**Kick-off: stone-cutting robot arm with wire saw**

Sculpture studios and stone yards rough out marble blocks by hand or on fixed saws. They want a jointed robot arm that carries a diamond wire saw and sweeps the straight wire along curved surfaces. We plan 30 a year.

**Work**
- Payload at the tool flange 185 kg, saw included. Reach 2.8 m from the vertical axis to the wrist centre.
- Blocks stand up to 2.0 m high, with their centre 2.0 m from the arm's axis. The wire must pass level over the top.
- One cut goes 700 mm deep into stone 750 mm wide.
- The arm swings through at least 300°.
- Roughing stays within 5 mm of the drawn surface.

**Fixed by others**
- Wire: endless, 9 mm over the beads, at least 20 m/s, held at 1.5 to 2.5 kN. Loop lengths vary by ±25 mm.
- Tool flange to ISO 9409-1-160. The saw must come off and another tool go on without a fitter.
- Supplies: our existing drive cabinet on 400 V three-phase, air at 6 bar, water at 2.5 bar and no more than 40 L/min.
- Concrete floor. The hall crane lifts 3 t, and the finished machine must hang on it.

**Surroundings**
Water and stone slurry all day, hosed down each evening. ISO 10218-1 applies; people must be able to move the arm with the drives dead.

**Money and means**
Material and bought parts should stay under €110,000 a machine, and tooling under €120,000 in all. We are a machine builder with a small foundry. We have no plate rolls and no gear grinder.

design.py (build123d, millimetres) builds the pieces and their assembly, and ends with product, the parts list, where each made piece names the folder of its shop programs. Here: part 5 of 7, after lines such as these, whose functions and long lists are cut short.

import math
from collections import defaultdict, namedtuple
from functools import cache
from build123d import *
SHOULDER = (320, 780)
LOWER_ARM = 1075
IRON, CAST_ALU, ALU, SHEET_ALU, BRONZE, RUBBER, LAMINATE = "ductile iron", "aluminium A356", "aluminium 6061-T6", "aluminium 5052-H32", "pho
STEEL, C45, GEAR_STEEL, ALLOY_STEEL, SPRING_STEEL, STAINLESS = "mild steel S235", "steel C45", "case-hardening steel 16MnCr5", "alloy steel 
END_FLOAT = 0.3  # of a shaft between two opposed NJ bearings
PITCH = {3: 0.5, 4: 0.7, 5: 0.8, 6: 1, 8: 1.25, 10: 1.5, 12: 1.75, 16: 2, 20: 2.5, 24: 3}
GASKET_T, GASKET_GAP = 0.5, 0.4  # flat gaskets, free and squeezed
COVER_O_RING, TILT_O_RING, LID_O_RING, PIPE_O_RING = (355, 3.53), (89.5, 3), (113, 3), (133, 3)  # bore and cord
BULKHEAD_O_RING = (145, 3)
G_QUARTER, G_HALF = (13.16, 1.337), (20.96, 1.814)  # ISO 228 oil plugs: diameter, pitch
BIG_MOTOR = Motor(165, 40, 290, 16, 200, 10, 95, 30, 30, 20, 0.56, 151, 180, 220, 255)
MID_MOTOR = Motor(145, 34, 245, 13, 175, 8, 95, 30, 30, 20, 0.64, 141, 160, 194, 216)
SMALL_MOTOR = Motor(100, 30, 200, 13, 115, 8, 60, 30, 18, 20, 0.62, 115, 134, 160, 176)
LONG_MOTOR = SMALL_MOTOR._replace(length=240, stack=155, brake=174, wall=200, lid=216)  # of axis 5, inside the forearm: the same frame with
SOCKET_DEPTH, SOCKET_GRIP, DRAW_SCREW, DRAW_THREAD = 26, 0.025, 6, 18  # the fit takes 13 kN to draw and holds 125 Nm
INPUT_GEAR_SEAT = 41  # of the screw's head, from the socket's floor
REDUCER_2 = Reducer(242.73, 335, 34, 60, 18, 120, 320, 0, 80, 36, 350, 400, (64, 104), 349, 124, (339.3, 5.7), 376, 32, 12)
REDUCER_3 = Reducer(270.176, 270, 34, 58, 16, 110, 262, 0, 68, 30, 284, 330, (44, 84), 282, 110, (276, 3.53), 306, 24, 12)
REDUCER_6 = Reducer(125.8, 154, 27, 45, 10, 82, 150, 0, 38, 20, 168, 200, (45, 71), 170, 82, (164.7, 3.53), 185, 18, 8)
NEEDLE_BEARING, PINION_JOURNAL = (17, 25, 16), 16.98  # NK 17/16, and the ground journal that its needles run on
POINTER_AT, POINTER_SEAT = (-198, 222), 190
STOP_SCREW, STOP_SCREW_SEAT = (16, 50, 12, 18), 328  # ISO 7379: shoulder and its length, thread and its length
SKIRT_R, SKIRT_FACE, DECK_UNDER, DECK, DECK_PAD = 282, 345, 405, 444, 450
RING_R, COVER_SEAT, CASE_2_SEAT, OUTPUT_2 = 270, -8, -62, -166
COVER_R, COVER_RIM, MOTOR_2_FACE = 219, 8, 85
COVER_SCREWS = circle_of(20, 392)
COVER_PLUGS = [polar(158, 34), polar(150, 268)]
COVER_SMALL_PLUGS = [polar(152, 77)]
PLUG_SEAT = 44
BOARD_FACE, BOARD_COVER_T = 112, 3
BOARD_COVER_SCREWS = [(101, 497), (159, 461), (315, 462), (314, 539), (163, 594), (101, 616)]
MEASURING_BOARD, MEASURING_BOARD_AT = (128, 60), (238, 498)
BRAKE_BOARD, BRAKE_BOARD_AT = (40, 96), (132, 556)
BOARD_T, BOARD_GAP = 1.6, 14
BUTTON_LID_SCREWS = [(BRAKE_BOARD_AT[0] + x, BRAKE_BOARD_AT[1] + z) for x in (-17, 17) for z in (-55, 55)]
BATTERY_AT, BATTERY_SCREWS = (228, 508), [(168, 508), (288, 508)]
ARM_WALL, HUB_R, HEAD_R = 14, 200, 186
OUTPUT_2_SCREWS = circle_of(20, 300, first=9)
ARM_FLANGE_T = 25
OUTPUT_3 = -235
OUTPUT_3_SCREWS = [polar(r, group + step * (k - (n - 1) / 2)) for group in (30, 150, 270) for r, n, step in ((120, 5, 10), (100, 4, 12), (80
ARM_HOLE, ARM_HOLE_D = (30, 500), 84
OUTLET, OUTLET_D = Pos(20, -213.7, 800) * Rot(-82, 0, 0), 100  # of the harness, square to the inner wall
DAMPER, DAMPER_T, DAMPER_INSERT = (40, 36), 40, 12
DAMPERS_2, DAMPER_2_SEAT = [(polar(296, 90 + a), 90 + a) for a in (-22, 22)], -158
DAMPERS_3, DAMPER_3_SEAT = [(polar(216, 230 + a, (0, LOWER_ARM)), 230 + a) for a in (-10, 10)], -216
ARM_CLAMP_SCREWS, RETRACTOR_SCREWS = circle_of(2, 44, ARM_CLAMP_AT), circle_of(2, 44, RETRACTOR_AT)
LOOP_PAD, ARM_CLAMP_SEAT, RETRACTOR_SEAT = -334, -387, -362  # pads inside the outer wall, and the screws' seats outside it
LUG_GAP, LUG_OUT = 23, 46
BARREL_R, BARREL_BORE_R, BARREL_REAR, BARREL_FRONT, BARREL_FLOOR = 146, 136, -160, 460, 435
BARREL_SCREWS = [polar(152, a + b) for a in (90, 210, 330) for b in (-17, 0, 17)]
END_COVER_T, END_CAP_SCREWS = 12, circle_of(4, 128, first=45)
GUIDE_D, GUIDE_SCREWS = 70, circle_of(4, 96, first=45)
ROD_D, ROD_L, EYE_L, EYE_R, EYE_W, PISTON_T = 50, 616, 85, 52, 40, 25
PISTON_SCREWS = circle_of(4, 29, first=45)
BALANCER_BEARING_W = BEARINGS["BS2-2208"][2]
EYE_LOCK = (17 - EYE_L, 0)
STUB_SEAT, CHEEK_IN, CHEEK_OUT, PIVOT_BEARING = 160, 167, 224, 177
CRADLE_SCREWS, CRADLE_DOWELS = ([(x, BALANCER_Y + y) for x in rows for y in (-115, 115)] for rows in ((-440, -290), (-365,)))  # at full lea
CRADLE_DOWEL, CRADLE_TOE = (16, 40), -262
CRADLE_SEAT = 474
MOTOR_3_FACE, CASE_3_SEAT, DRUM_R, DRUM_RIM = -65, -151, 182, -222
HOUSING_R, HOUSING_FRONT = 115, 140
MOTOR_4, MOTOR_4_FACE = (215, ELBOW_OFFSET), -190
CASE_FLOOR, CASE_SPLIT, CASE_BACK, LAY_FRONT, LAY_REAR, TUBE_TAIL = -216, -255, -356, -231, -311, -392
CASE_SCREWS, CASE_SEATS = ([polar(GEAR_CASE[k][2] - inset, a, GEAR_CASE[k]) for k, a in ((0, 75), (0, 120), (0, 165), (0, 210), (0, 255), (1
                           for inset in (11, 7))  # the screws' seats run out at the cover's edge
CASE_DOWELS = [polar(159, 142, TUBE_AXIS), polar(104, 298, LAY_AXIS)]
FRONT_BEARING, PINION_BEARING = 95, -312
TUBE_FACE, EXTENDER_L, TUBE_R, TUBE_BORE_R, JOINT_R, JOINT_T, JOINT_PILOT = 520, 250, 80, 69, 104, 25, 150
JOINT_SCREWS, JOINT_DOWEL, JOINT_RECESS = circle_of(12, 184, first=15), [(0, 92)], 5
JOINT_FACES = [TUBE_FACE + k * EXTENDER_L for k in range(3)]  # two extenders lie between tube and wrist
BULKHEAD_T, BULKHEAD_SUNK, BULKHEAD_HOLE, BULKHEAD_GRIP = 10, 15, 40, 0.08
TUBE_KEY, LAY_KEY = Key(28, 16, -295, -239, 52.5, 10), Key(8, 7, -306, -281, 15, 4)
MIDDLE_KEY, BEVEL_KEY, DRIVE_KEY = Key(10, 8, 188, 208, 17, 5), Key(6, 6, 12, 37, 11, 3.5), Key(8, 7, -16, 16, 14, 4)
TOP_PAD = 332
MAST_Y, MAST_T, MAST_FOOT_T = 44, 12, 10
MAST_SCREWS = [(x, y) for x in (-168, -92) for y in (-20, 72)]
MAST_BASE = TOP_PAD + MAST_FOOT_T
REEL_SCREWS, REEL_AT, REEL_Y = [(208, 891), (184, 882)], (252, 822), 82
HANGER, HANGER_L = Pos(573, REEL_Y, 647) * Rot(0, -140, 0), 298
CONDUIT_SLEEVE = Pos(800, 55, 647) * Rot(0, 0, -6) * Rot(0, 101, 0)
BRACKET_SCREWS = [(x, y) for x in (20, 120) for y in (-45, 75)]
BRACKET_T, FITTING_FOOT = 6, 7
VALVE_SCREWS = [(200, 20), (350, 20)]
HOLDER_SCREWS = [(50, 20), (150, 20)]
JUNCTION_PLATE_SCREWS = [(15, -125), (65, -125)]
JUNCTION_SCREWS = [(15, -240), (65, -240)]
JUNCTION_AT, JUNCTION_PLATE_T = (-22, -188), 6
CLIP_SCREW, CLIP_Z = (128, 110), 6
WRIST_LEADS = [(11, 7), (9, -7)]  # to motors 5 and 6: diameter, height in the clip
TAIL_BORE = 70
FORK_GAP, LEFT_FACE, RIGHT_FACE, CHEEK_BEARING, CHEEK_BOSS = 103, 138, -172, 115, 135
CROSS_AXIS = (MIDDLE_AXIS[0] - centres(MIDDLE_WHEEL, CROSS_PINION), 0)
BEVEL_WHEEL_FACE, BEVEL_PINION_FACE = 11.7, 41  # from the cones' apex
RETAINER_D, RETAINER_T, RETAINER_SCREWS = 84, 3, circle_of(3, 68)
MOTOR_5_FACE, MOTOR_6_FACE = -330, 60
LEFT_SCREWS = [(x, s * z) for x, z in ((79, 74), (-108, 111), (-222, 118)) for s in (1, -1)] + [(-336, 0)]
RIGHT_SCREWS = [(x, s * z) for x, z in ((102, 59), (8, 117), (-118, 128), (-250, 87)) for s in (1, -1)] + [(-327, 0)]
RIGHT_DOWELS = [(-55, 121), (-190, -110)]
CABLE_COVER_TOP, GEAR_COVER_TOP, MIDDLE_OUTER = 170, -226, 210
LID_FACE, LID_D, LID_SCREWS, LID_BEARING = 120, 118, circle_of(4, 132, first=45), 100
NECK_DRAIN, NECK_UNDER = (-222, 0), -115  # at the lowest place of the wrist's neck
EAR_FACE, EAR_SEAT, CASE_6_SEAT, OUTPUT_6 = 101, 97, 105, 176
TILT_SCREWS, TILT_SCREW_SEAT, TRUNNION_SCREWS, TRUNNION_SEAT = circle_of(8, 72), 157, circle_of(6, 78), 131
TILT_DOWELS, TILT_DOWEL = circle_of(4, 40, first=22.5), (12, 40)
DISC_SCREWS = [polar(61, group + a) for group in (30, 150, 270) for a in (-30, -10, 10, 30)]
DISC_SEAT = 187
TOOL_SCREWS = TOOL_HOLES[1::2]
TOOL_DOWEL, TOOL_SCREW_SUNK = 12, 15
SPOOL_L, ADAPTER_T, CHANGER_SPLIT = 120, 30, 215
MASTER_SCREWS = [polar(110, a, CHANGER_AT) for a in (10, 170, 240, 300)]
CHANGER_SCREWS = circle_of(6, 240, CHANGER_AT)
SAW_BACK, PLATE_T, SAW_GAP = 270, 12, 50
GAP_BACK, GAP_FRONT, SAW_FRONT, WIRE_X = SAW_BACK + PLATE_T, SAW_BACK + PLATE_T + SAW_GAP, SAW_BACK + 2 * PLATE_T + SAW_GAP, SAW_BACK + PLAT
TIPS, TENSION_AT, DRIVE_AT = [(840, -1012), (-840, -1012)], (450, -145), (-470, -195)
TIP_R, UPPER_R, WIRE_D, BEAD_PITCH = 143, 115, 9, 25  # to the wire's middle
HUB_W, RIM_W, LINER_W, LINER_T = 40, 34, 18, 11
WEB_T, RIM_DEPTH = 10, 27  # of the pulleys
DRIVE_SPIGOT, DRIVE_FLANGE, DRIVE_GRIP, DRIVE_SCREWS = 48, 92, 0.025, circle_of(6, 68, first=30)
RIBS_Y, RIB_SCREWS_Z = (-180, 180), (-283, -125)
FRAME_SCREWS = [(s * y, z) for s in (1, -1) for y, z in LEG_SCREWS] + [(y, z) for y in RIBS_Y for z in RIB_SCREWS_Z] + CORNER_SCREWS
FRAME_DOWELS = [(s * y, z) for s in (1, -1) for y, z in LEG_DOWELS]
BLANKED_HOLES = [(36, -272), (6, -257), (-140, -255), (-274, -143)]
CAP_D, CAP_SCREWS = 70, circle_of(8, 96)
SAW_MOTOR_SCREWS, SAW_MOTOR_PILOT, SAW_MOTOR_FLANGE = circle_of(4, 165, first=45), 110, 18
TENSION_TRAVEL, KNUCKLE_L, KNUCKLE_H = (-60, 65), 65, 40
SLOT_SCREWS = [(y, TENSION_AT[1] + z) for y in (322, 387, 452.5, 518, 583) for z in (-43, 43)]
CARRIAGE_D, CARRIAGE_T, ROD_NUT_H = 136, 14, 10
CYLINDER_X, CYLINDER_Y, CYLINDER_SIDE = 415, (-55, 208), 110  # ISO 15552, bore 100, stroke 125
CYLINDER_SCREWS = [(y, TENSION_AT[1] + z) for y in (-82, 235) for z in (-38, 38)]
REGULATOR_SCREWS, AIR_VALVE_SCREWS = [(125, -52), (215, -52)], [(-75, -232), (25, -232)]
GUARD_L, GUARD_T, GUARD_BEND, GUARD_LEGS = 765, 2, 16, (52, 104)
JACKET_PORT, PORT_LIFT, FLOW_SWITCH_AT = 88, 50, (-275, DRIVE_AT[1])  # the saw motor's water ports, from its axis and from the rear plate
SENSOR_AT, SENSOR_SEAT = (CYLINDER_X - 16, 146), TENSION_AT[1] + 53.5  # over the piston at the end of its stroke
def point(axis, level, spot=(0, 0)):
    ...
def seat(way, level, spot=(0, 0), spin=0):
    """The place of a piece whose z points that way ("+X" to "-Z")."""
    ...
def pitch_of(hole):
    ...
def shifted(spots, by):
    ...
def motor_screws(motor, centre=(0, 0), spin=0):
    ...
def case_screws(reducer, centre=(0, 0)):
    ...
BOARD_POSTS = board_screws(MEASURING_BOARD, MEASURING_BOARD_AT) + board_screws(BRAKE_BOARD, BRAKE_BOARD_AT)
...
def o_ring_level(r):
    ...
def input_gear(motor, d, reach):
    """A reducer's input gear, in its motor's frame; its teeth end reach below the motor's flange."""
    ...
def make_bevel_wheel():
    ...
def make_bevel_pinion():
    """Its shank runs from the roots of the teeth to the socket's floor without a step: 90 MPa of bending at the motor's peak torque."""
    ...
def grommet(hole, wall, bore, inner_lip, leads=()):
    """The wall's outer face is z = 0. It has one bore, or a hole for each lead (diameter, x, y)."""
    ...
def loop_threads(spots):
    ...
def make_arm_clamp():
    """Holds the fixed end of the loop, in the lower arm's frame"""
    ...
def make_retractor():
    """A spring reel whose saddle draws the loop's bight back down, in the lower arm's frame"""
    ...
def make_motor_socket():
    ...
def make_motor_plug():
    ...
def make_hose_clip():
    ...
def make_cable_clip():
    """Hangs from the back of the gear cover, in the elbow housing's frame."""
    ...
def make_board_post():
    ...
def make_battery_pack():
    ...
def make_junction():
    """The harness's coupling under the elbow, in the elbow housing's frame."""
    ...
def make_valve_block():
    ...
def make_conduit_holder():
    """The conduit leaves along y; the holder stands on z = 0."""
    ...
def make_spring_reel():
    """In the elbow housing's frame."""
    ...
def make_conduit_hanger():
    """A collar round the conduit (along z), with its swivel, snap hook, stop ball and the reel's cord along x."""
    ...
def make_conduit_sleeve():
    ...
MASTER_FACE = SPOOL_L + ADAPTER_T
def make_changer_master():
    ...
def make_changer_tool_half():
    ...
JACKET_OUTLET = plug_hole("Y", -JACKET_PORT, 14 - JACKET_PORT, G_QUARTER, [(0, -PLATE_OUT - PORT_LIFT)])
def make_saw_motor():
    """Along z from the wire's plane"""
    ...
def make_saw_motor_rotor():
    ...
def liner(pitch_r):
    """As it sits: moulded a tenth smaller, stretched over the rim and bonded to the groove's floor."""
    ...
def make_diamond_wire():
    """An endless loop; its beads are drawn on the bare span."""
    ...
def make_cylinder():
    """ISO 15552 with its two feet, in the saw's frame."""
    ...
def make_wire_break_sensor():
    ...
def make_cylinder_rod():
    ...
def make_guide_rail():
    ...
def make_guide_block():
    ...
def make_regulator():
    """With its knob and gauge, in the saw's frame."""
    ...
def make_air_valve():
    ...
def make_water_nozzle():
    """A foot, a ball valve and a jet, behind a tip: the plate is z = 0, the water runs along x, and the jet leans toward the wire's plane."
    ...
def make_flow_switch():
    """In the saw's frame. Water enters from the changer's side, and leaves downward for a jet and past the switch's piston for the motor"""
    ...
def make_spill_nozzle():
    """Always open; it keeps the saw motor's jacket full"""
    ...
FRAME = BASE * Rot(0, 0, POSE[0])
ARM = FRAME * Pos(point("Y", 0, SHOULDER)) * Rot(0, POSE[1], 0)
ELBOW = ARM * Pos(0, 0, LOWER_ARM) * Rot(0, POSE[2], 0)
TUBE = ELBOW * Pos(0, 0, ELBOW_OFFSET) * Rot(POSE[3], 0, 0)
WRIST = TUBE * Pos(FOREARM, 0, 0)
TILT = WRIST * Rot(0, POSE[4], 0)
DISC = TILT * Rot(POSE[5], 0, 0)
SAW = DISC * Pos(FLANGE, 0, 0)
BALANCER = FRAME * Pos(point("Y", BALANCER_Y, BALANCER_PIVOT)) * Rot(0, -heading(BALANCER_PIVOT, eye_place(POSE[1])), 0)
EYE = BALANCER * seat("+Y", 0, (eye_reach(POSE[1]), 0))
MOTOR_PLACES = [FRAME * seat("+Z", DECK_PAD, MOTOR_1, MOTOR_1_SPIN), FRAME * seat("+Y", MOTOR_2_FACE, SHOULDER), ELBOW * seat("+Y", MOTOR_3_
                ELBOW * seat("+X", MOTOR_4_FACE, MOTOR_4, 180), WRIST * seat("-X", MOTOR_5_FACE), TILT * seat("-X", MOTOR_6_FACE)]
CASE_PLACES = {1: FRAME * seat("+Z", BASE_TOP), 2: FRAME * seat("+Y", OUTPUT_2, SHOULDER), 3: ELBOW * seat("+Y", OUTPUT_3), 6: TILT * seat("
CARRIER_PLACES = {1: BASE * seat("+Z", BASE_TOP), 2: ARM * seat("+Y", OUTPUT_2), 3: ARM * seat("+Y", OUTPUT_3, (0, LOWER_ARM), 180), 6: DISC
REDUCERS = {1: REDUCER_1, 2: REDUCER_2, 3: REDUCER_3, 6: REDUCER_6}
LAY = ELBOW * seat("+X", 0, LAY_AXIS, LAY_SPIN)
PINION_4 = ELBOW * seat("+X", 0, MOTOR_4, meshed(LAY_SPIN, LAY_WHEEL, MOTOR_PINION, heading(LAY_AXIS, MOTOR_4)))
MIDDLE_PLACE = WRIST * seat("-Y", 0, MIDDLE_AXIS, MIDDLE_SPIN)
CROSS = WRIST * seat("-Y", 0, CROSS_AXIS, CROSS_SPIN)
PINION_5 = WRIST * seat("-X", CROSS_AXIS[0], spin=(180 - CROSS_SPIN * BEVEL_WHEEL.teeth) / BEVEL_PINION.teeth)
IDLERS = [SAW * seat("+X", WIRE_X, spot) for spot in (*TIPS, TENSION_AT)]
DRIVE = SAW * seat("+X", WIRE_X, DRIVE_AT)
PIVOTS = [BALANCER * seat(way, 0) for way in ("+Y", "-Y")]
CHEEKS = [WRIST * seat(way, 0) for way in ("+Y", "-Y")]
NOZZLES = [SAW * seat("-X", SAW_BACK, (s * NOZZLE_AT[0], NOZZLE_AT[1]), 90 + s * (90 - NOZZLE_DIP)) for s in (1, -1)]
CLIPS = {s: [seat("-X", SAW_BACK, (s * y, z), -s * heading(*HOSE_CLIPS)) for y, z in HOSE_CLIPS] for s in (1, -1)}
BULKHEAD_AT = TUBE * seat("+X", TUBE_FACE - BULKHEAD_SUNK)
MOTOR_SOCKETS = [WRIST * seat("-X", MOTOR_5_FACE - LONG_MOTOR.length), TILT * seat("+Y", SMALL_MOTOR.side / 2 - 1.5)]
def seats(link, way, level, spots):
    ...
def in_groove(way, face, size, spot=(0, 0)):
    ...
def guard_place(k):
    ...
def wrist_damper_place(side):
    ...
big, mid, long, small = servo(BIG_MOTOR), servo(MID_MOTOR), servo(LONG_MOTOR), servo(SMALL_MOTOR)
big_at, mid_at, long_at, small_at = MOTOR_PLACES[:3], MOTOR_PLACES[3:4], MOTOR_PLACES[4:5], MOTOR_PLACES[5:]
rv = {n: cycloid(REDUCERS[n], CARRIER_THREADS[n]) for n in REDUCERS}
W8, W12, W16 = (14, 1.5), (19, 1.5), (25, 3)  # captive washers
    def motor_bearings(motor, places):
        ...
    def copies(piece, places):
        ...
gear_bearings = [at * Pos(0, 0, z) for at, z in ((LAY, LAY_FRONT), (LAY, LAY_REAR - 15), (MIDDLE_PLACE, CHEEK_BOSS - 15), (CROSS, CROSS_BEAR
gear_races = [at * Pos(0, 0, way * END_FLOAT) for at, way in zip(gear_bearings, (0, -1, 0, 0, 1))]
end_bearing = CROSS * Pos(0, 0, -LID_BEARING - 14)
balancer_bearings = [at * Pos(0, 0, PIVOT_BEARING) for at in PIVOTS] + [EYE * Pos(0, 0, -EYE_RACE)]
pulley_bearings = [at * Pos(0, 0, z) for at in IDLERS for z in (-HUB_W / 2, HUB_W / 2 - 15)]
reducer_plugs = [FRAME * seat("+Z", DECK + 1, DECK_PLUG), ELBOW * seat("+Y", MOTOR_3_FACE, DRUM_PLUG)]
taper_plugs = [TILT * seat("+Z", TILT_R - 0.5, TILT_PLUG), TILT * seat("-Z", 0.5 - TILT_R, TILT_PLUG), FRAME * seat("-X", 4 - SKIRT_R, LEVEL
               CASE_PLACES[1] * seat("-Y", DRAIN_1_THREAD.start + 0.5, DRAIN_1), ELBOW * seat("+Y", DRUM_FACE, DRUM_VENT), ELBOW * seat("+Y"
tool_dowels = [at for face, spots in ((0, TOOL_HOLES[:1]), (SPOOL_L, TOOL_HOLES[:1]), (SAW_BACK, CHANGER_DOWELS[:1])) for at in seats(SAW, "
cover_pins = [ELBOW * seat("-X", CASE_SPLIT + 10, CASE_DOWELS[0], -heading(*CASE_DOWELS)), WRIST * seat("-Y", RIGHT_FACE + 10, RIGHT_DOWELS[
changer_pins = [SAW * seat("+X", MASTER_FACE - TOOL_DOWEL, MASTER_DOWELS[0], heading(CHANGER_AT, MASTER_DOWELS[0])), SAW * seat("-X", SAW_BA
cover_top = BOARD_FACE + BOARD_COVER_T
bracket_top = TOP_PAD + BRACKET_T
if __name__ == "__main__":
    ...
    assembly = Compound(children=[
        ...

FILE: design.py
        *copies(cap_screw(8, 30), seats(FRAME, "+Y", COVER_RIM, shifted(COVER_SCREWS, SHOULDER))),  # Shoulder cover screw
        *copies(oil_plug(G_HALF), seats(FRAME, "+Y", PLUG_SEAT, shifted(COVER_PLUGS[:1], SHOULDER)) + seats(ELBOW, "-X", CASE_BACK + 1, GEAR_COVER_PLUGS) + reducer_plugs),  # Oil plug
        FRAME * seat("+Y", PLUG_SEAT, shifted(COVER_PLUGS, SHOULDER)[1]) * make_drain_coupling(),  # Drain coupling-1
        *copies(oil_plug(G_QUARTER), seats(FRAME, "+Y", PLUG_SEAT - 10, shifted(COVER_SMALL_PLUGS, SHOULDER)) + seats(WRIST, "-Y", GEAR_COVER_TOP + 1, WRIST_PLUGS)),  # Small oil plug
        FRAME * seat("-Y", BOARD_FACE) * make_board_gasket(),  # Board gasket-1
        FRAME * seat("-Y", cover_top) * make_board_cover(),  # Board cover-1
        *copies(cap_screw(5, 12), seats(FRAME, "+Y", cover_top, BOARD_COVER_SCREWS)),  # Board cover screw
        *copies(make_board_post(), seats(FRAME, "-Y", BOARD_FACE, BOARD_POSTS)),  # Board post
        FRAME * seat("-Y", BOARD_FACE - BOARD_GAP, MEASURING_BOARD_AT) * make_measuring_board(),  # Measuring board-1
        FRAME * seat("+Y", BOARD_FACE - BOARD_GAP - BOARD_T, BRAKE_BOARD_AT) * make_brake_board(),  # Brake board-1
        *copies(cap_screw(3, 8), seats(FRAME, "-Y", BOARD_FACE - BOARD_GAP - BOARD_T, BOARD_POSTS)),  # Board screw
        FRAME * seat("-Y", cover_top + BOARD_COVER_T) * make_button_lid(),  # Button lid-1
        FRAME * seat("+Y", cover_top, BATTERY_AT) * make_battery_pack(),  # Battery pack-1
        *copies(cap_screw(3, 6), seats(FRAME, "+Y", cover_top + BOARD_COVER_T, BUTTON_LID_SCREWS + BATTERY_SCREWS)),  # Lid screw

        *copies(big["housing"], big_at),  # Big motor housing
        *copies(big["cover"], big_at),  # Big motor cover
        *copies(big["stator"], big_at),  # Big motor stator
        *copies(big["rotor"], big_at),  # Big motor rotor
        *copies(big["brake"], big_at),  # Big motor brake
        *copies(big["resolver"], big_at),  # Big motor resolver
        *copies(big["bearing"], motor_bearings(BIG_MOTOR, big_at)),  # Big motor bearing
        *copies(mid["housing"], mid_at),  # Mid motor housing
        *copies(mid["cover"], mid_at),  # Mid motor cover
        *copies(mid["stator"], mid_at),  # Mid motor stator
        *copies(mid["rotor"], mid_at),  # Mid motor rotor
        *copies(mid["brake"], mid_at),  # Mid motor brake
        *copies(mid["resolver"], mid_at),  # Mid motor resolver
        *copies(mid["bearing"], motor_bearings(MID_MOTOR, mid_at)),  # Mid motor bearing
        *copies(long["housing"], long_at),  # Long motor housing
        *copies(long["cover"], long_at),  # Long motor cover
        *copies(long["stator"], long_at),  # Long motor stator
        *copies(long["rotor"], long_at),  # Long motor rotor
        *copies(long["brake"], long_at),  # Long motor brake
        *copies(long["resolver"], long_at),  # Long motor resolver
        *copies(long["bearing"], motor_bearings(LONG_MOTOR, long_at)),  # Long motor bearing
        MOTOR_SOCKETS[0] * make_motor_socket(),  # Long motor socket-1
        *copies(small["housing"], small_at),  # Small motor housing
        *copies(small["cover"], small_at),  # Small motor cover
        *copies(small["stator"], small_at),  # Small motor stator
        *copies(small["rotor"], small_at),  # Small motor rotor
        *copies(small["brake"], small_at),  # Small motor brake
        *copies(small["resolver"], small_at),  # Small motor resolver
        *copies(small["bearing"], motor_bearings(SMALL_MOTOR, small_at)),  # Small motor bearing
        MOTOR_SOCKETS[1] * make_motor_socket(),  # Small motor socket-1
        *copies(o_ring(89.5, 3), [at * Pos(0, 0, -5) for at in big_at + mid_at]),  # Motor O-ring
        *copies(o_ring(54.5, 3), [at * Pos(0, 0, -5) for at in long_at + small_at]),  # Wrist motor O-ring
        *copies(cap_screw(10, 30), [s for at in big_at for s in seats(at, "+Z", BIG_MOTOR.flange, motor_screws(BIG_MOTOR))]),  # Motor screw
        *copies(cap_screw(8, 25), [s for m, at in zip((MID_MOTOR, LONG_MOTOR, SMALL_MOTOR), MOTOR_PLACES[3:]) for s in seats(at, "+Z", m.flange, motor_screws(m))]),  # Wrist motor screw
        *copies(cap_screw(DRAW_SCREW, 55), [MOTOR_PLACES[n - 1] * seat("-Z", socket_floor(BIG_MOTOR if n < 4 else SMALL_MOTOR) - INPUT_GEAR_SEAT) for n in REDUCERS]),  # Input gear screw

        CARRIER_PLACES[2] * rv[2]["carrier"],  # Reducer 2 carrier-1
        *[CARRIER_PLACES[2] * at * rv[2]["disc"] for at in rv[2]["disc places"]],  # Reducer 2 disc
        *[CARRIER_PLACES[2] * at * rv[2]["crank"] for at in rv[2]["crank places"]],  # Reducer 2 crank
        CASE_PLACES[2] * rv[2]["case"],  # Reducer 2 case-1
        *[CASE_PLACES[2] * at * rv[2]["bearing"] for at in rv[2]["bearing places"]],  # Reducer 2 bearing
        CASE_PLACES[2] * rv[2]["seal place"] * rv[2]["seal"],  # Reducer 2 seal-1
        MOTOR_PLACES[1] * input_gear(BIG_MOTOR, REDUCER_2.sun_d, MOTOR_2_FACE - OUTPUT_2 - REDUCER_2.length - 1),  # Reducer 2 input gear-1
        CASE_PLACES[2] * Pos(0, 0, o_ring_level(REDUCER_2)) * o_ring(*REDUCER_2.o_ring),  # Axis 2 O-ring-1
        *copies(cap_screw(16, 50, W16), seats(ARM, "-Y", OUTPUT_2 - ARM_FLANGE_T, OUTPUT_2_SCREWS)),  # Axis 2 carrier screw
        *copies(cap_screw(12, 60, W12), seats(CASE_PLACES[2], "-Z", REDUCER_2.flange[0], case_screws(REDUCER_2))),  # Axis 2 case screw
        ARM * make_lower_arm(),  # Lower arm-1
        ARM * OUTLET * grommet(OUTLET_D, ARM_WALL, 76, 3),  # Arm grommet-1
        ARM * seat("+Y", -177, ARM_HOLE) * sealing_cap(ARM_HOLE_D + 1.5),  # Arm plug-1
        ARM * make_arm_clamp(),  # Arm clamp-1
        *copies(cap_screw(8, 65), seats(ARM, "-Y", ARM_CLAMP_SEAT, ARM_CLAMP_SCREWS)),  # Arm clamp screw
        ARM * make_retractor(),  # Retractor-1
        *copies(cap_screw(8, 40), seats(ARM, "-Y", RETRACTOR_SEAT, RETRACTOR_SCREWS)),  # Retractor screw
        *copies(make_damper(), [ARM * seat("+Y", level, spot, side * 90 - a) for level, dampers in ((DAMPER_2_SEAT, DAMPERS_2), (DAMPER_3_SEAT, DAMPERS_3)) for (spot, a), side in zip(dampers, (1, -1))]),  # Damper
        *copies(cap_screw(12, 30), [ARM * seat("+Y", level + DAMPER_INSERT, spot) for level, dampers in ((DAMPER_2_SEAT, DAMPERS_2), (DAMPER_3_SEAT, DAMPERS_3)) for spot, _ in dampers]),  # Damper screw

        FRAME * make_cradle(),  # Cradle-1
        *copies(dowel(*CRADLE_DOWEL), seats(FRAME, "+Z", DECK_PAD - CRADLE_DOWEL[1] / 2, CRADLE_DOWELS)),  # Cradle dowel
        *copies(cap_screw(16, 55, W16), seats(FRAME, "+Z", CRADLE_SEAT, CRADLE_SCREWS)),  # Cradle screw
        BALANCER * make_balancer_housing(),  # Balancer housing-1
        BALANCER * seat("+X", BARREL_REAR - END_COVER_T) * make_end_cover(),  # End cover-1
        *copies(cap_screw(10, 30), seats(BALANCER, "-X", BARREL_REAR - END_COVER_T, BARREL_SCREWS)),  # End cover screw
        BALANCER * seat("-X", BARREL_REAR - END_COVER_T) * make_end_cap(),  # End cap-1
        *copies(cap_screw(6, 16), seats(BALANCER, "-X", BARREL_REAR - END_COVER_T - 5, END_CAP_SCREWS)),  # End cap screw
        BALANCER * seat("+X", BARREL_FRONT) * make_rod_guide(),  # Rod guide-1
        *copies(cap_screw(8, 25), seats(BALANCER, "+X", BARREL_FRONT + 12, GUIDE_SCREWS)),  # Rod guide screw
        BALANCER * seat("-X", BARREL_FLOOR) * make_spring_seat(),  # Spring seat-1
        BALANCER * seat("+X", PISTON_X) * make_piston(),  # Piston-1
        *copies(cap_screw(10, 40), seats(BALANCER, "-X", PISTON_X, PISTON_SCREWS)),  # Piston screw
        BALANCER * seat("+X", PISTON_X + 20) * make_balancer_rod(),  # Balancer rod-1
        BALANCER * seat("+X", PISTON_X + PISTON_T) * make_outer_spring(),  # Outer spring-1
        BALANCER * seat("+X", PISTON_X + PISTON_T) * make_middle_spring(),  # Middle spring-1
        BALANCER * seat("+X", PISTON_X + PISTON_T) * make_inner_spring(),  # Inner spring-1
        EYE * make_rod_eye(),  # Rod eye-1
        EYE * seat("+Z", EYE_W / 2, EYE_LOCK) * grub_screw(8, 8),  # Rod eye set screw-1
        *copies(grub_screw(6, 8), [EYE * seat("+Y", EYE_R), EYE * seat("-Y", -EYE_R)]),  # Grease plug
        EYE * make_eye_pin(),  # Eye pin-1
        EYE * make_eye_spacer(),  # Eye spacer-1
        EYE * seat("-Z", -LUG_OUT) * cap_screw(16, 100, (30, 5)),  # Eye pin screw-1
        *copies(make_pivot_stub(), [at * Pos(0, 0, STUB_SEAT) for at in PIVOTS]),  # Pivot stub
        *copies(inner_ring("BS2-2208"), balancer_bearings),  # Balancer bearing inner ring

        *copies(outer_ring("BS2-2208"), balancer_bearings),  # Balancer bearing outer ring
        *copies(cap_screw(16, 70, (48, 4)), [at * Pos(0, 0, PIVOT_BEARING + BALANCER_BEARING_W) for at in PIVOTS]),  # Pivot screw
        *copies(sealing_cap(80), [at * Pos(0, 0, CHEEK_OUT + 4) for at in PIVOTS]),  # Pivot cap

        CARRIER_PLACES[3] * rv[3]["carrier"],  # Reducer 3 carrier-1
        *[CARRIER_PLACES[3] * at * rv[3]["disc"] for at in rv[3]["disc places"]],  # Reducer 3 disc
        *[CARRIER_PLACES[3] * at * rv[3]["crank"] for at in rv[3]["crank places"]],  # Reducer 3 crank
        CASE_PLACES[3] * rv[3]["case"],  # Reducer 3 case-1
        *[CASE_PLACES[3] * at * rv[3]["bearing"] for at in rv[3]["bearing places"]],  # Reducer 3 bearing
        CASE_PLACES[3] * rv[3]["seal place"] * rv[3]["seal"],  # Reducer 3 seal-1
        MOTOR_PLACES[2] * input_gear(BIG_MOTOR, REDUCER_3.sun_d, MOTOR_3_FACE - OUTPUT_3 - REDUCER_3.length - 1),  # Reducer 3 input gear-1
        CASE_PLACES[3] * Pos(0, 0, o_ring_level(REDUCER_3)) * o_ring(*REDUCER_3.o_ring),  # Axis 3 O-ring-1
        *copies(cap_screw(12, 50, W12), seats(ARM, "-Y", OUTPUT_3 - ARM_FLANGE_T, shifted(OUTPUT_3_SCREWS, (0, LOWER_ARM)))),  # Axis 3 carrier screw
        *copies(cap_screw(12, 60, W12), seats(CASE_PLACES[3], "-Z", REDUCER_3.flange[0], case_screws(REDUCER_3))),  # Axis 3 case screw

        ELBOW * make_elbow_housing(),  # Elbow housing-1
        ELBOW * seat("+X", CASE_SPLIT - GASKET_T) * make_gear_gasket(),  # Gear gasket-1
        ELBOW * make_gear_cover(),  # Gear cover-1
        ELBOW * make_cable_clip(),  # Cable clip-1
        ELBOW * seat("-X", CASE_BACK - 3, CLIP_SCREW) * cap_screw(6, 12),  # Cable clip screw-1
        *copies(cap_screw(8, 80), seats(ELBOW, "-X", GEAR_COVER_SEAT, CASE_SCREWS)),  # Gear cover screw
        *copies(dowel(8, 20), seats(ELBOW, "-X", CASE_SPLIT + 10, CASE_DOWELS[1:]) + seats(WRIST, "-Y", RIGHT_FACE + 10, RIGHT_DOWELS[1:])),  # Cover dowel
        *copies(diamond_pin(8, 20), cover_pins),  # Cover diamond pin
        TUBE * make_forearm_tube(),  # Forearm tube-1
        TUBE * seat("-X", TUBE_TAIL) * grommet(TAIL_BORE + 1.5, 16, 36, 0),  # Tube grommet-1
        BULKHEAD_AT * make_bulkhead(),  # Bulkhead-1
        BULKHEAD_AT * Pos(0, 0, BULKHEAD_T / 2) * o_ring(*BULKHEAD_O_RING),  # Bulkhead O-ring-1
        BULKHEAD_AT * Pos(0, 0, BULKHEAD_T) * grommet(BULKHEAD_HOLE, BULKHEAD_T, 0, 3, [(d, 0, -height) for d, height in WRIST_LEADS]),  # Bulkhead grommet-1
        TUBE * seat("+X", FRONT_BEARING) * inner_ring("71928"),  # Front tube bearing inner ring-1
        TUBE * seat("+X", FRONT_BEARING) * outer_ring("71928"),  # Front tube bearing outer ring-1
        TUBE * seat("+X", CASE_FLOOR) * inner_ring("71924"),  # Rear tube bearing inner ring-1
        TUBE * seat("+X", CASE_FLOOR) * outer_ring("71924"),  # Rear tube bearing outer ring-1
        TUBE * seat("-X", HOUSING_FRONT - 1) * lip_seal(150, 190, 15),  # Front tube seal-1
        TUBE * seat("+X", TUBE_TAIL + 2) * lip_seal(90, 110, 12),  # Rear tube seal-1
        TUBE * seat("+X", 0) * make_tube_wheel(),  # Tube wheel-1
        TUBE * seat("+X", 0) * parallel_key(TUBE_KEY),  # Tube key-1
        TUBE * seat("+X", CASE_FLOOR - NUT_T) * make_lock_nut(),  # Lock nut-1
        LAY * make_layshaft(),  # Layshaft-1
        LAY * make_lay_wheel(),  # Lay wheel-1
        LAY * parallel_key(LAY_KEY),  # Lay key-1
        PINION_4 * make_axis_4_pinion(),  # Axis 4 pinion-1
        PINION_4 * seat("-Z", PINION_TIP) * cap_screw(DRAW_SCREW, 150),  # Axis 4 pinion screw-1
        ELBOW * seat("-X", PINION_BEARING, MOTOR_4) * ring(NEEDLE_BEARING[0] + 0.04, *NEEDLE_BEARING[1:]),  # Pinion bearing-1
        *copies(inner_ring("NJ205"), gear_bearings),  # Gear bearing inner ring
        *copies(outer_ring("NJ205"), gear_races),  # Gear bearing outer ring
        *copies(make_extender(), [TUBE * Pos(x, 0, 0) for x in JOINT_FACES[:-1]]),  # Extender
        *copies(cap_screw(12, 50, W12), [s for x in JOINT_FACES for s in seats(TUBE, "-X", x - JOINT_T, JOINT_SCREWS)]),  # Extender screw
        *copies(dowel(10, 20), [s for x in JOINT_FACES for s in seats(TUBE, "+X", x - 12, JOINT_DOWEL)]),  # Flange dowel

        ELBOW * seat("+Z", TOP_PAD) * make_mast_foot(),  # Mast foot-1
        ELBOW * seat("-Y", MAST_Y + MAST_T / 2) * make_mast(),  # Mast-1
        *copies(cap_screw(8, 20), seats(ELBOW, "+Z", MAST_BASE, MAST_SCREWS) + seats(ELBOW, "+Y", MAST_Y + MAST_T / 2 + 10, REEL_SCREWS)),  # Mast screw
        ELBOW * make_spring_reel(),  # Spring reel-1
        ELBOW * HANGER * make_conduit_hanger(),  # Conduit hanger-1
        ELBOW * CONDUIT_SLEEVE * make_conduit_sleeve(),  # Conduit sleeve-1
        ELBOW * seat("+Z", TOP_PAD) * make_service_bracket(),  # Service bracket-1
        ELBOW * seat("+Z", bracket_top) * make_valve_block(),  # Valve block-1
        ELBOW * seat("+Z", bracket_top) * make_conduit_holder(),  # Conduit holder-1
        ELBOW * seat("-Y", MOTOR_3_FACE + JUNCTION_PLATE_T) * make_junction_plate(),  # Junction plate-1
        ELBOW * make_junction(),  # Junction-1
        *copies(cap_screw(8, 16), seats(ELBOW, "+Z", bracket_top, BRACKET_SCREWS) + seats(ELBOW, "+Y", MOTOR_3_FACE + JUNCTION_PLATE_T, JUNCTION_PLATE_SCREWS)),  # Bracket screw
        *copies(cap_screw(6, 12), seats(ELBOW, "+Z", bracket_top + FITTING_FOOT, VALVE_SCREWS + HOLDER_SCREWS) + seats(ELBOW, "+Y", MOTOR_3_FACE + JUNCTION_PLATE_T + 6, JUNCTION_SCREWS)),  # Fitting screw

        WRIST * make_wrist_fork(),  # Wrist fork-1
        WRIST * seat("-Z", NECK_UNDER, NECK_DRAIN) * grub_screw(G_QUARTER[0], 10),  # Neck drain-1
        WRIST * seat("-Y", LEFT_FACE + GASKET_T) * make_cable_gasket(),  # Cable gasket-1
        WRIST * make_cable_cover(),  # Cable cover-1
        *copies(cap_screw(6, 20), seats(WRIST, "+Y", LEFT_FACE + 8, LEFT_SCREWS)),  # Cable cover screw
        WRIST * seat("-Y", RIGHT_FACE) * make_wrist_gasket(),  # Wrist gasket-1
        WRIST * make_wrist_gear_cover(),  # Wrist gear cover-1
        *copies(cap_screw(8, 30), seats(WRIST, "-Y", RIGHT_FACE - 16, RIGHT_SCREWS)),  # Wrist cover screw
        *copies(make_wrist_damper(), [wrist_damper_place(side) for side in (1, -1)]),  # Wrist damper
        WRIST * seat("+Y", 0, CROSS_AXIS) * make_bearing_lid(),  # Bearing lid-1
        WRIST * seat("+Y", LID_FACE - 10, CROSS_AXIS) * o_ring(*LID_O_RING),  # Lid O-ring-1
        *copies(cap_screw(6, 16), seats(WRIST, "+Y", LID_FACE + 6, shifted(LID_SCREWS, CROSS_AXIS))),  # Bearing lid screw
        PINION_5 * make_bevel_pinion(),  # Bevel pinion-1
        PINION_5 * seat("-Z", BEVEL_PINION_FACE) * cap_screw(DRAW_SCREW, 75),  # Bevel pinion screw-1
        CROSS * make_bevel_wheel(),  # Bevel wheel-1
        CROSS * parallel_key(BEVEL_KEY),  # Bevel key-1
        CROSS * make_cross_shaft(),  # Cross shaft-1
        CROSS * make_thrust_sleeve(),  # Thrust sleeve-1
        WRIST * seat("-Y", RIGHT_FACE, CROSS_AXIS) * make_bearing_retainer(),  # Bearing retainer-1
        *copies(cap_screw(6, 16), seats(WRIST, "-Y", RIGHT_FACE - RETAINER_T, shifted(RETAINER_SCREWS, CROSS_AXIS))),  # Retainer screw
        MIDDLE_PLACE * make_middle_shaft(),  # Middle shaft-1
        MIDDLE_PLACE * make_middle_wheel(),  # Middle wheel-1
        MIDDLE_PLACE * parallel_key(MIDDLE_KEY),  # Middle key-1
        end_bearing * inner_ring("NJ204"),  # End bearing inner ring-1
        end_bearing * Pos(0, 0, -END_FLOAT) * outer_ring("NJ204"),  # End bearing outer ring-1
        *copies(inner_ring("61920"), [at * Pos(0, 0, CHEEK_BEARING) for at in CHEEKS]),  # Tilt bearing inner ring
        *copies(outer_ring("61920"), [at * Pos(0, 0, CHEEK_BEARING) for at in CHEEKS]),  # Tilt bearing outer ring
        *copies(lip_seal(100, 120, 10), [at * Pos(0, 0, FORK_GAP + 1) for at in CHEEKS]),  # Tilt seal
        TILT * make_tilt_housing(),  # Tilt housing-1
        *copies(grub_screw(G_QUARTER[0], 10), taper_plugs),  # Taper plug
        TILT * in_groove("-Y", -EAR_SEAT, TILT_O_RING) * o_ring(*TILT_O_RING),  # Tilt O-ring-1
        TILT * seat("-Y", 0) * make_tilt_wheel(),  # Tilt wheel-1
        *copies(cap_screw(12, 80, W12), seats(TILT, "-Y", -TILT_SCREW_SEAT, TILT_SCREWS)),  # Tilt wheel screw
        *copies(dowel(*TILT_DOWEL), seats(TILT, "-Y", TILT_DOWEL[1] / 2 - EAR_SEAT, TILT_DOWELS)),  # Tilt dowel
        TILT * seat("+Y", 0) * make_trunnion(),  # Trunnion-1
        *copies(cap_screw(8, 50), seats(TILT, "+Y", TRUNNION_SEAT, TRUNNION_SCREWS)),  # Trunnion screw
        TILT * seat("+Y", FORK_GAP) * ring(WRIST_LEADS[1][0], 60, 12),  # Trunnion bush-1
        *copies(make_motor_plug(), MOTOR_SOCKETS),  # Motor plug

        CARRIER_PLACES[6] * rv[6]["carrier"],  # Reducer 6 carrier-1
        *[CARRIER_PLACES[6] * at * rv[6]["disc"] for at in rv[6]["disc places"]],  # Reducer 6 disc
        *[CARRIER_PLACES[6] * at * rv[6]["crank"] for at in rv[6]["crank places"]],  # Reducer 6 crank
        CASE_PLACES[6] * rv[6]["case"],  # Reducer 6 case-1
        *[CASE_PLACES[6] * at * rv[6]["bearing"] for at in rv[6]["bearing places"]],  # Reducer 6 bearing
        CASE_PLACES[6] * rv[6]["seal place"] * rv[6]["seal"],  # Reducer 6 seal-1
        MOTOR_PLACES[5] * input_gear(SMALL_MOTOR, REDUCER_6.sun_d, OUTPUT_6 - MOTOR_6_FACE - REDUCER_6.length - 1),  # Reducer 6 input gear-1
        CASE_PLACES[6] * Pos(0, 0, o_ring_level(REDUCER_6)) * o_ring(*REDUCER_6.o_ring),  # Axis 6 O-ring-1
        *copies(cap_screw(12, 30), seats(DISC, "+X", DISC_SEAT, DISC_SCREWS)),  # Axis 6 carrier screw
        *copies(cap_screw(8, 40, W8), seats(CASE_PLACES[6], "-Z", REDUCER_6.flange[0], case_screws(REDUCER_6))),  # Axis 6 case screw
        CARRIER_PLACES[6] * Pos(0, 0, 7.5) * o_ring(150.4, 2),  # Disc O-ring-1
        DISC * seat("+X", 0) * make_output_disc(),  # Output disc-1

        SAW * seat("+X", 0) * make_tool_spool(),  # Tool spool-1
        SAW * seat("+X", SPOOL_L) * make_adapter_plate(),  # Adapter plate-1
        *copies(cap_screw(12, 150, W12), seats(SAW, "+X", MASTER_FACE - TOOL_SCREW_SUNK, TOOL_SCREWS)),  # Tool screw
        *copies(dowel(TOOL_DOWEL, 2 * TOOL_DOWEL), tool_dowels),  # Tool dowel
        *copies(diamond_pin(TOOL_DOWEL, 2 * TOOL_DOWEL), changer_pins),  # Tool diamond pin
        SAW * make_changer_master(),  # Changer master-1
        *copies(cap_screw(16, 60, W16), seats(SAW, "-X", SPOOL_L, MASTER_SCREWS)),  # Master screw
        SAW * make_changer_tool_half(),  # Changer tool half-1
        *copies(cap_screw(12, 30), seats(SAW, "+X", GAP_BACK, CHANGER_SCREWS)),  # Changer screw
        SAW * seat("+X", SAW_BACK) * make_rear_plate(),  # Rear plate-1
        SAW * seat("+X", GAP_FRONT) * make_front_plate(),  # Front plate-1
        *copies(make_leg_spacer(), [SAW * seat("+X", GAP_BACK), SAW * seat("-X", GAP_FRONT, spin=180)]),  # Leg spacer
        *copies(make_bridge_rib(), seats(SAW, "+X", GAP_BACK, [(y, 0) for y in RIBS_Y])),  # Bridge rib
        SAW * seat("+X", GAP_BACK) * make_corner_spacer(),  # Corner spacer-1
        *copies(dowel(8, 70), seats(SAW, "+X", SAW_BACK + 2, FRAME_DOWELS)),  # Saw frame dowel
        *copies(cap_screw(8, 12), seats(SAW, "+X", SAW_FRONT, BLANKED_HOLES)),  # Blanking screw
        *copies(cap_screw(8, 75, W8), seats(SAW, "-X", SAW_BACK, FRAME_SCREWS)),  # Saw frame screw
        *copies(make_wire_guard(), [guard_place(k) for k in (0, 1)]),  # Wire guard
        *copies(cap_screw(5, 12), seats(SAW, "+X", SAW_FRONT + GUARD_T, GUARD_HOLES) + seats(SAW, "-X", SAW_BACK - GUARD_T, GUARD_HOLES)),  # Guard screw
        *copies(make_tip_pulley(), IDLERS[:2]),  # Tip pulley
        IDLERS[2] * make_tension_pulley(),  # Tension pulley-1
        DRIVE * make_drive_pulley(),  # Drive pulley-1
        DRIVE * make_drive_hub(),  # Drive hub-1
        *copies(cap_screw(8, 25, W8), seats(DRIVE, "+Z", WEB_T / 2, DRIVE_SCREWS)),  # Drive pulley screw
        *copies(liner(TIP_R), IDLERS[:2]),  # Tip liner
        *copies(liner(UPPER_R), [IDLERS[2], DRIVE]),  # Upper liner
        SAW * seat("+X", WIRE_X) * make_diamond_wire(),  # Diamond wire-1
        *copies(inner_ring("6205"), pulley_bearings),  # Pulley bearing inner ring
        *copies(outer_ring("6205"), pulley_bearings),  # Pulley bearing outer ring
        *copies(make_inner_spacer(), [at * Pos(0, 0, 15 - HUB_W / 2) for at in IDLERS]),  # Inner spacer
        *copies(make_outer_spacer(), [at * seat(way, 0) * Pos(0, 0, HUB_W / 2) for at in IDLERS for way in ("-Z", "+Z")]),  # Outer spacer
        *copies(make_tip_axle(), IDLERS[:2]),  # Tip axle
        IDLERS[2] * make_tension_axle(),  # Tension axle-1
        *copies(cap_screw(10, 25, (36, 3)), [at * seat("-Z", -PLATE_OUT) for at in IDLERS[:2]] + [IDLERS[2] * seat("-Z", CARRIAGE_BACK), IDLERS[2] * seat("+Z", KNUCKLE_AT + 20), DRIVE * seat("+Z", HUB_W / 2)]),  # Axle screw
        DRIVE * Pos(0, 0, PLATE_OUT) * make_drive_cap(),  # Drive cap-1
        *copies(cap_screw(5, 16), seats(SAW, "+X", SAW_FRONT + 4, TIP_SCREWS + shifted(CAP_SCREWS, DRIVE_AT))),  # Cap screw
        DRIVE * make_saw_motor(),  # Saw motor-1
        DRIVE * make_saw_motor_rotor(),  # Saw motor rotor-1
        DRIVE * parallel_key(DRIVE_KEY),  # Drive key-1
        *copies(cap_screw(10, 30), seats(DRIVE, "-Z", -PLATE_OUT - SAW_MOTOR_FLANGE, SAW_MOTOR_SCREWS)),  # Saw motor screw
        SAW * seat("+X", SAW_FRONT, SLOT_MID) * make_slot_frame(),  # Slot frame-1
        *copies(cap_screw(5, 16), seats(SAW, "+X", SAW_FRONT + 4, SLOT_SCREWS)),  # Slot frame screw
        IDLERS[2] * make_slider(),  # Slider-1
        *copies(make_guide_rail(), seats(SAW, "-X", SAW_BACK, RAILS_AT)),  # Guide rail
        *copies(make_guide_block(), seats(SAW, "-X", SAW_BACK, [(TENSION_AT[0], z) for _, z in RAILS_AT])),  # Guide block
        IDLERS[2] * make_carriage(),  # Carriage-1
        *copies(cap_screw(5, 20), seats(SAW, "-X", SAW_BACK - 9, RAIL_SCREWS)),  # Rail screw
        *copies(cap_screw(5, 20), seats(IDLERS[2], "-Z", CARRIAGE_BACK, CARRIAGE_SCREWS)),  # Carriage screw
        SAW * seat("-Y", TENSION_AT[0] - KNUCKLE_L, (CYLINDER_X, TENSION_AT[1])) * nut(20, 30, ROD_NUT_H),  # Rod nut-1
        IDLERS[2] * Pos(0, 0, KNUCKLE_AT - 20) * make_knuckle(),  # Knuckle-1
        SAW * make_cylinder(),  # Tension cylinder-1
        SAW * seat("+Y", 0, (CYLINDER_X, TENSION_AT[1])) * make_cylinder_rod(),  # Tension cylinder rod-1
        *copies(cap_screw(8, 16), seats(SAW, "+X", SAW_FRONT + 6, CYLINDER_SCREWS)),  # Cylinder screw
        SAW * seat("+Z", SENSOR_SEAT, SENSOR_AT) * make_wire_break_sensor(),  # Wire break sensor-1
        SAW * seat("+Z", SENSOR_SEAT + 4, SENSOR_AT) * cap_screw(3, 8),  # Slot nut screw-1
        SAW * make_regulator(),  # Regulator-1
        SAW * make_air_valve(),  # Air valve-1
        *copies(make_water_nozzle(), NOZZLES),  # Water nozzle
        SAW * make_flow_switch(),  # Flow switch-1
        DRIVE * seat("-Y", -JACKET_PORT, JACKET_OUTLET.spots[0]) * make_spill_nozzle(),  # Spill nozzle-1
        *copies(make_hose_clip(), [SAW * at for at in CLIPS[1] + CLIPS[-1]]),  # Hose clip
        *copies(cap_screw(5, 16), seats(SAW, "+X", SAW_FRONT + 4, REGULATOR_SCREWS + AIR_VALVE_SCREWS) + seats(SAW, "-X", SAW_BACK - 4, WATER_HOLES)),  # Saw fitting screw
    ])

    # ------------------------------------------------------------ pieces
    WHITE, BLUE, GREY = "#f1f1ee paint", "#1f5596 paint", "#dfe2e2 paint"
    pieces = {}

    def made(material, finish, *names):
        pieces.update({name: {"folder": name.lower().replace(" ", "_"), "material": material, "finish": finish} for name in names})

    def bought(name, what, grams, material="steel", finish="steel", **more):
        pieces[name] = {"bought": what, "grams": round(grams), "material": material, "finish": finish, **more}

    def thread(male, d, pitch, start, end, axis="Z", spot=(0, 0)):
        return {"male": male, "d": d, "pitch": pitch, "from": list(point(axis, start, spot)), "to": list(point(axis, end, spot))}

    def tapped(holes):
        return [thread(False, h.d, pitch_of(h), h.start, h.end, h.axis, spot) for h in holes for spot in h.spots]

    made(STEEL, BLUE, "Floor ring", "Pedestal rib", "Pedestal cone", "Pedestal top")
    made(IRON, WHITE, "Base", "Frame", "Shoulder cover", "Lower arm", "Cradle", "Balancer housing", "Elbow housing", "Forearm tube", "Extender", "Wrist fork", "Tilt housing")
    made(CAST_ALU, WHITE, "Gear cover", "Cable cover", "Wrist gear cover")
    made(STEEL, WHITE, "Connector plate", "Stop pin", "Board cover", "Button lid", "End cover", "Mast", "Mast foot", "Service bracket", "Junction plate")
    made(C45, "blackened steel", "Locating sleeve", "Piston", "Spring seat", "Rod eye", "Eye spacer")
    made(C45, "nickel", "Output disc")
    made(ALLOY_STEEL, "blackened steel", "Pivot stub", "Eye pin")
    made(ALLOY_STEEL, "chrome", "Balancer rod")
    made(BRONZE, "bronze", "Rod guide")
    made(SPRING_STEEL, "blackened steel", "Outer spring", "Middle spring", "Inner spring")
    made(GEAR_STEEL, "steel", "Tube wheel", "Lay wheel", "Layshaft", "Axis 4 pinion", "Tilt wheel", "Middle wheel", "Middle shaft", "Cross shaft")
    made(C45, "steel", "Trunnion", "Cable pipe", "Thrust sleeve")
    made(STEEL, "steel", "Bearing retainer")
    made(ALU, WHITE, "End cap", "Zero pointer")
    made(ALU, GREY, "Front plate", "Rear plate", "Leg spacer", "Corner spacer", "Bridge rib", "Adapter plate", "Tool spool", "Drive cap")
    made(ALU, "aluminium", "Bearing lid", "Bulkhead", "Tip pulley", "Tension pulley", "Drive pulley", "Carriage", "Slider")
    made(SHEET_ALU, GREY, "Wire guard")
    made(STAINLESS, "stainless steel", "Tip axle", "Tension axle", "Inner spacer", "Outer spacer", "Slot frame", "Knuckle", "Drive hub")
    made(RUBBER, "black rubber", "Wrist damper", "Board gasket", "Gear gasket", "Cable gasket", "Wrist gasket")
    made(LAMINATE, "green", "Measuring board", "Brake board")
    pieces["Zero pointer"]["threads"], pieces["Base"]["threads"] = [thread(True, 12, PITCH[12], -4, -20)], [thread(False, 12, PITCH[12], POINTER_SEAT, POINTER_SEAT - 22, spot=POINTER_AT)]

    # Screws go in with locking compound; the wet ones, on the saw, are stainless.
    for size, names in {
            "M3x6": ["Lid"], "M3x8": ["Board", "Slot nut"], "M4x12": ["Power socket"], "M5x12": ["Board cover"], "M6x12": ["Connector plate", "Fitting", "Cable clip"], "M6x16": ["End cap", "Bearing lid", "Retainer"],
            "M6x20": ["Cable pipe", "Cable cover"], "M8x16": ["Bracket", "Earth"], "M8x20": ["Mast", "Harness clamp"], "M8x25": ["Wrist motor", "Rod guide"],
            "M8x30": ["Shoulder cover", "Wrist cover"], "M8x40": ["Retractor"], "M8x50": ["Trunnion"], "M8x65": ["Arm clamp"], "M8x80": ["Gear cover"], "M10x30": ["Motor", "End cover"], "M10x40": ["Piston"],
            "M12x30": ["Axis 6 carrier", "Damper"]}.items():
        pieces.update({f"{name} screw": {"bought": f"ISO4762 {size}", "finish": "zinc steel"} for name in names})

    for size, names in {"M5x12": ["Guard"], "M5x16": ["Cap", "Slot frame", "Saw fitting"], "M5x20": ["Rail", "Carriage"], "M8x12": ["Blanking"], "M8x16": ["Cylinder"], "M10x30": ["Saw motor"], "M12x30": ["Changer"]}.items():
        pieces.update({f"{name} screw": {"bought": f"ISO4762 {size}", "finish": "stainless steel"} for name in names})
    HARD, WET = ("class 12.9, zinc flake", "steel", "zinc steel"), ("stainless A4-80", "stainless steel", "stainless steel")
    for name, d, length, washer, (grade, *look) in (
            ("Axis 1 carrier", 16, 60, W16, HARD), ("Axis 1 case", 12, 80, W12, HARD), ("Axis 2 carrier", 16, 50, W16, HARD), ("Axis 2 case", 12, 60, W12, HARD),
            ("Axis 3 carrier", 12, 50, W12, HARD), ("Axis 3 case", 12, 60, W12, HARD), ("Axis 6 case", 8, 40, W8, HARD), ("Extender", 12, 50, W12, HARD),
            ("Tilt wheel", 12, 80, W12, HARD), ("Tool", 12, 150, W12, HARD), ("Master", 16, 60, W16, HARD), ("Cradle", 16, 55, W16, HARD),
            ("Eye pin", 16, 100, (30, 5), HARD), ("Pivot", 16, 70, (48, 4), HARD), ("Saw frame", 8, 75, W8, WET), ("Drive pulley", 8, 25, W8, WET), ("Axle", 10, 25, (36, 3), WET)):
        bought(f"{name} screw", f"socket cap screw M{d} x {length}, {grade}, with captive washer {washer[0]} x {washer[1]}", cap_screw(d, length, washer).volume * 0.00785, *look,
               threads=[thread(True, d, PITCH[d], 0, washer[1] - length)])
    for name, length in (("Input gear", 55), ("Bevel pinion", 75), ("Axis 4 pinion", 150)):
        bought(f"{name} screw", f"socket cap screw M{DRAW_SCREW} x {length}, class 12.9", cap_screw(DRAW_SCREW, length).volume * 0.00785, finish="blackened steel",
               threads=[thread(True, DRAW_SCREW, PITCH[DRAW_SCREW], 24 - length, -length)])
    pieces.update({"Rod eye set screw": {"bought": "ISO4026 M8x8"}, "Grease plug": {"bought": "ISO4026 M6x8"},
                   "Earth nut": {"bought": "ISO4032 M8", "finish": "zinc steel"}, "Power socket nut": {"bought": "ISO4032 M4", "finish": "zinc steel"}})
    bought("Earth terminal", "tinned crimp ring terminal M8, 16 mm2, toothed to bite through paint", 9, "copper", "tin")
    bought("Base bolt", "hexagon bolt M24 x 80, class 8.8, with captive washer", 430, finish="zinc steel", threads=[thread(True, 24, 3, 0, -76)])
    bought("Stop pin screw", "shoulder screw ISO 7379, 16 x 50, M12, class 12.9", 130, finish="zinc steel", threads=[thread(True, 12, PITCH[12], -STOP_SCREW[1], -STOP_SCREW[1] - STOP_SCREW[3])])
    bought("Rod nut", "thin nut ISO 8675 M20 x 1.5, stainless", 35, "stainless steel", "stainless steel", threads=[thread(False, 20, 1.5, 0, ROD_NUT_H)])
    bought("Floor anchor", "resin anchor M20, class 8.8, with washer and nut", 280, finish="zinc steel")
    bought("Oil plug", "magnetic screw plug G1/2 with sealing ring", 45, finish=WHITE, threads=[thread(True, *G_HALF, 0, -10)])
    bought("Drain coupling", "oil drain quick coupling G1/2 with sealing ring and dust cap", 150, finish=WHITE, threads=[thread(True, *G_HALF, 0, -10)])
    bought("Small oil plug", "magnetic screw plug G1/4 with sealing ring", 18, finish=WHITE, threads=[thread(True, *G_QUARTER, 0, -10)])
    bought("Taper plug", "socket plug DIN 906 R1/4", 8, finish=WHITE, threads=[thread(True, *G_QUARTER, 0, -10)])  # its taper is undrawn
    bought("Neck drain", "one-way condensate drain plug R1/4", 8, "stainless steel", "stainless steel", threads=[thread(True, *G_QUARTER, 0, -10)])
    pieces.update({f"{name} dowel": {"bought": f"ISO2338 {size}"} for name, size in (("Cover", "8x20"), ("Flange", "10x20"), ("Tilt", "12x40"), ("Cradle", "16x40"))})
    pieces.update({f"{name} dowel": {"bought": f"ISO2338 {size}", "finish": "stainless steel"} for name, size in (("Tool", "12x24"), ("Saw frame", "8x70"))})
    bought("Cover diamond pin", "diamond dowel pin 8 x 20, hardened and ground, shank p6, head f7", 6)
    bought("Tool diamond pin", "diamond dowel pin 12 x 24, stainless, ground, shank p6, head f7", 17, "stainless steel", "stainless steel")
    for name, key in (("Tube", TUBE_KEY), ("Lay", LAY_KEY), ("Middle", MIDDLE_KEY), ("Bevel", BEVEL_KEY), ("Drive", DRIVE_KEY)):
        bought(f"{name} key", f"parallel key DIN 6885 A {key.width} x {key.height} x {key.end - key.start}", key.width * key.height * (key.end - key.start) * 0.0074)
    bought("Lock nut", "self-locking shaft nut KM23, M115 x 2", 1000, threads=[thread(False, *NUT_THREAD[:2], 0, NUT_T)])
    for name, what, grams in (("Gear", "cylindrical roller bearing NJ 205, 25 x 52 x 15", 140), ("End", "cylindrical roller bearing NJ 204, 20 x 47 x 14", 115),
                              ("Pulley", "stainless ball bearing 6205-2RS C3, 25 x 52 x 15", 130),
                              ("Balancer", "sealed spherical roller bearing BS2-2208-2RS C3, 40 x 80 x 28, with grease groove", 570), ("Tilt", "ball bearing 61920, 100 x 140 x 20", 830),
                              ("Front tube", "angular contact ball bearing 71928, 140 x 190 x 24", 1650), ("Rear tube", "angular contact ball bearing 71924, 120 x 165 x 22", 1150)):
        bought(f"{name} bearing inner ring", what, 0.3 * grams)
        bought(f"{name} bearing outer ring", what, 0.7 * grams)
    bought("Pinion bearing", "needle roller bearing NK 17/16, 17 x 25 x 16", 24)
    for name, size, grams in (("Pipe", "130 x 160 x 12", 130), ("Front tube", "150 x 190 x 15", 220), ("Rear tube", "90 x 110 x 12", 65), ("Tilt", "100 x 120 x 10", 60)):
        bought(f"{name} seal", f"radial shaft seal {size} NBR", grams, "rubber NBR", "black rubber")
    for name, (bore, cord) in (*((f"Axis {n}", r.o_ring) for n, r in REDUCERS.items()), ("Motor", (89.5, 3)), ("Wrist motor", (54.5, 3)), ("Disc", (150, 2)),
                               ("Shoulder", COVER_O_RING), ("Tilt", TILT_O_RING), ("Lid", LID_O_RING), ("Pipe", PIPE_O_RING), ("Bulkhead", BULKHEAD_O_RING)):
        bought(f"{name} O-ring", f"O-ring {bore} x {cord} NBR", 0.003 * bore * cord ** 2, "rubber NBR", "black rubber")
    bought("Frame grommet", "slit sealing grommet for a 50 mm hole and four cables", 50, "rubber EPDM", "black rubber")
    bought("Bulkhead grommet", "slit sealing grommet for a 40 mm hole and two cables, IP67", 30, "rubber EPDM", "black rubber")
    bought("Arm grommet", "slit polyurethane grommet for a 100 mm hole, bore 76", 95, "TPU", "#f1f1ee plastic")
    bought("Arm plug", "ribbed white rubber plug for an 84 mm core hole", 25, "rubber EPDM", "#f1f1ee plastic")
    bought("Trunnion bush", "slit sealing bush for a 56 mm bore and a 9 mm cable", 35, "rubber EPDM", "black rubber")
    bought("Tube grommet", "ribbed polyurethane end bush for a 70 mm bore", 85, "TPU", "black plastic")
    bought("Harness clamp", "split block clamp for 24, 20, 16 and 12 mm lines", 50, "PA6", "black plastic")
    bought("Arm clamp", "split block clamp for 24, 20, 16 and 12 mm lines, with two M8 inserts", 130, "PA6", "black plastic", threads=tapped(loop_threads(ARM_CLAMP_SCREWS)))
    bought("Retractor", "cable retractor: constant-force spring reel of 100 N, 300 mm of cord, split sliding saddle", 600, "PA6", "black plastic", threads=tapped(loop_threads(RETRACTOR_SCREWS)))
    bought("Hose clip", "block clamp for a 12 mm hose", 16, "PA6", "black plastic")
    bought("Cable clip", "split block clamp for two cables, on a tab", 30, "PA6", "#f1f1ee plastic")
    bought("Pivot cap", "rubber-coated sealing cap VK 80 x 10", 60, finish=WHITE)
    bought("Button cap", "sealing cap for 6 mm push buttons, silicone, for a 9 mm hole", 1, "silicone", WHITE)
    bought("Damper", "polyurethane stop buffer 40 x 36 x 40 on a steel insert", 110, "TPU", WHITE)
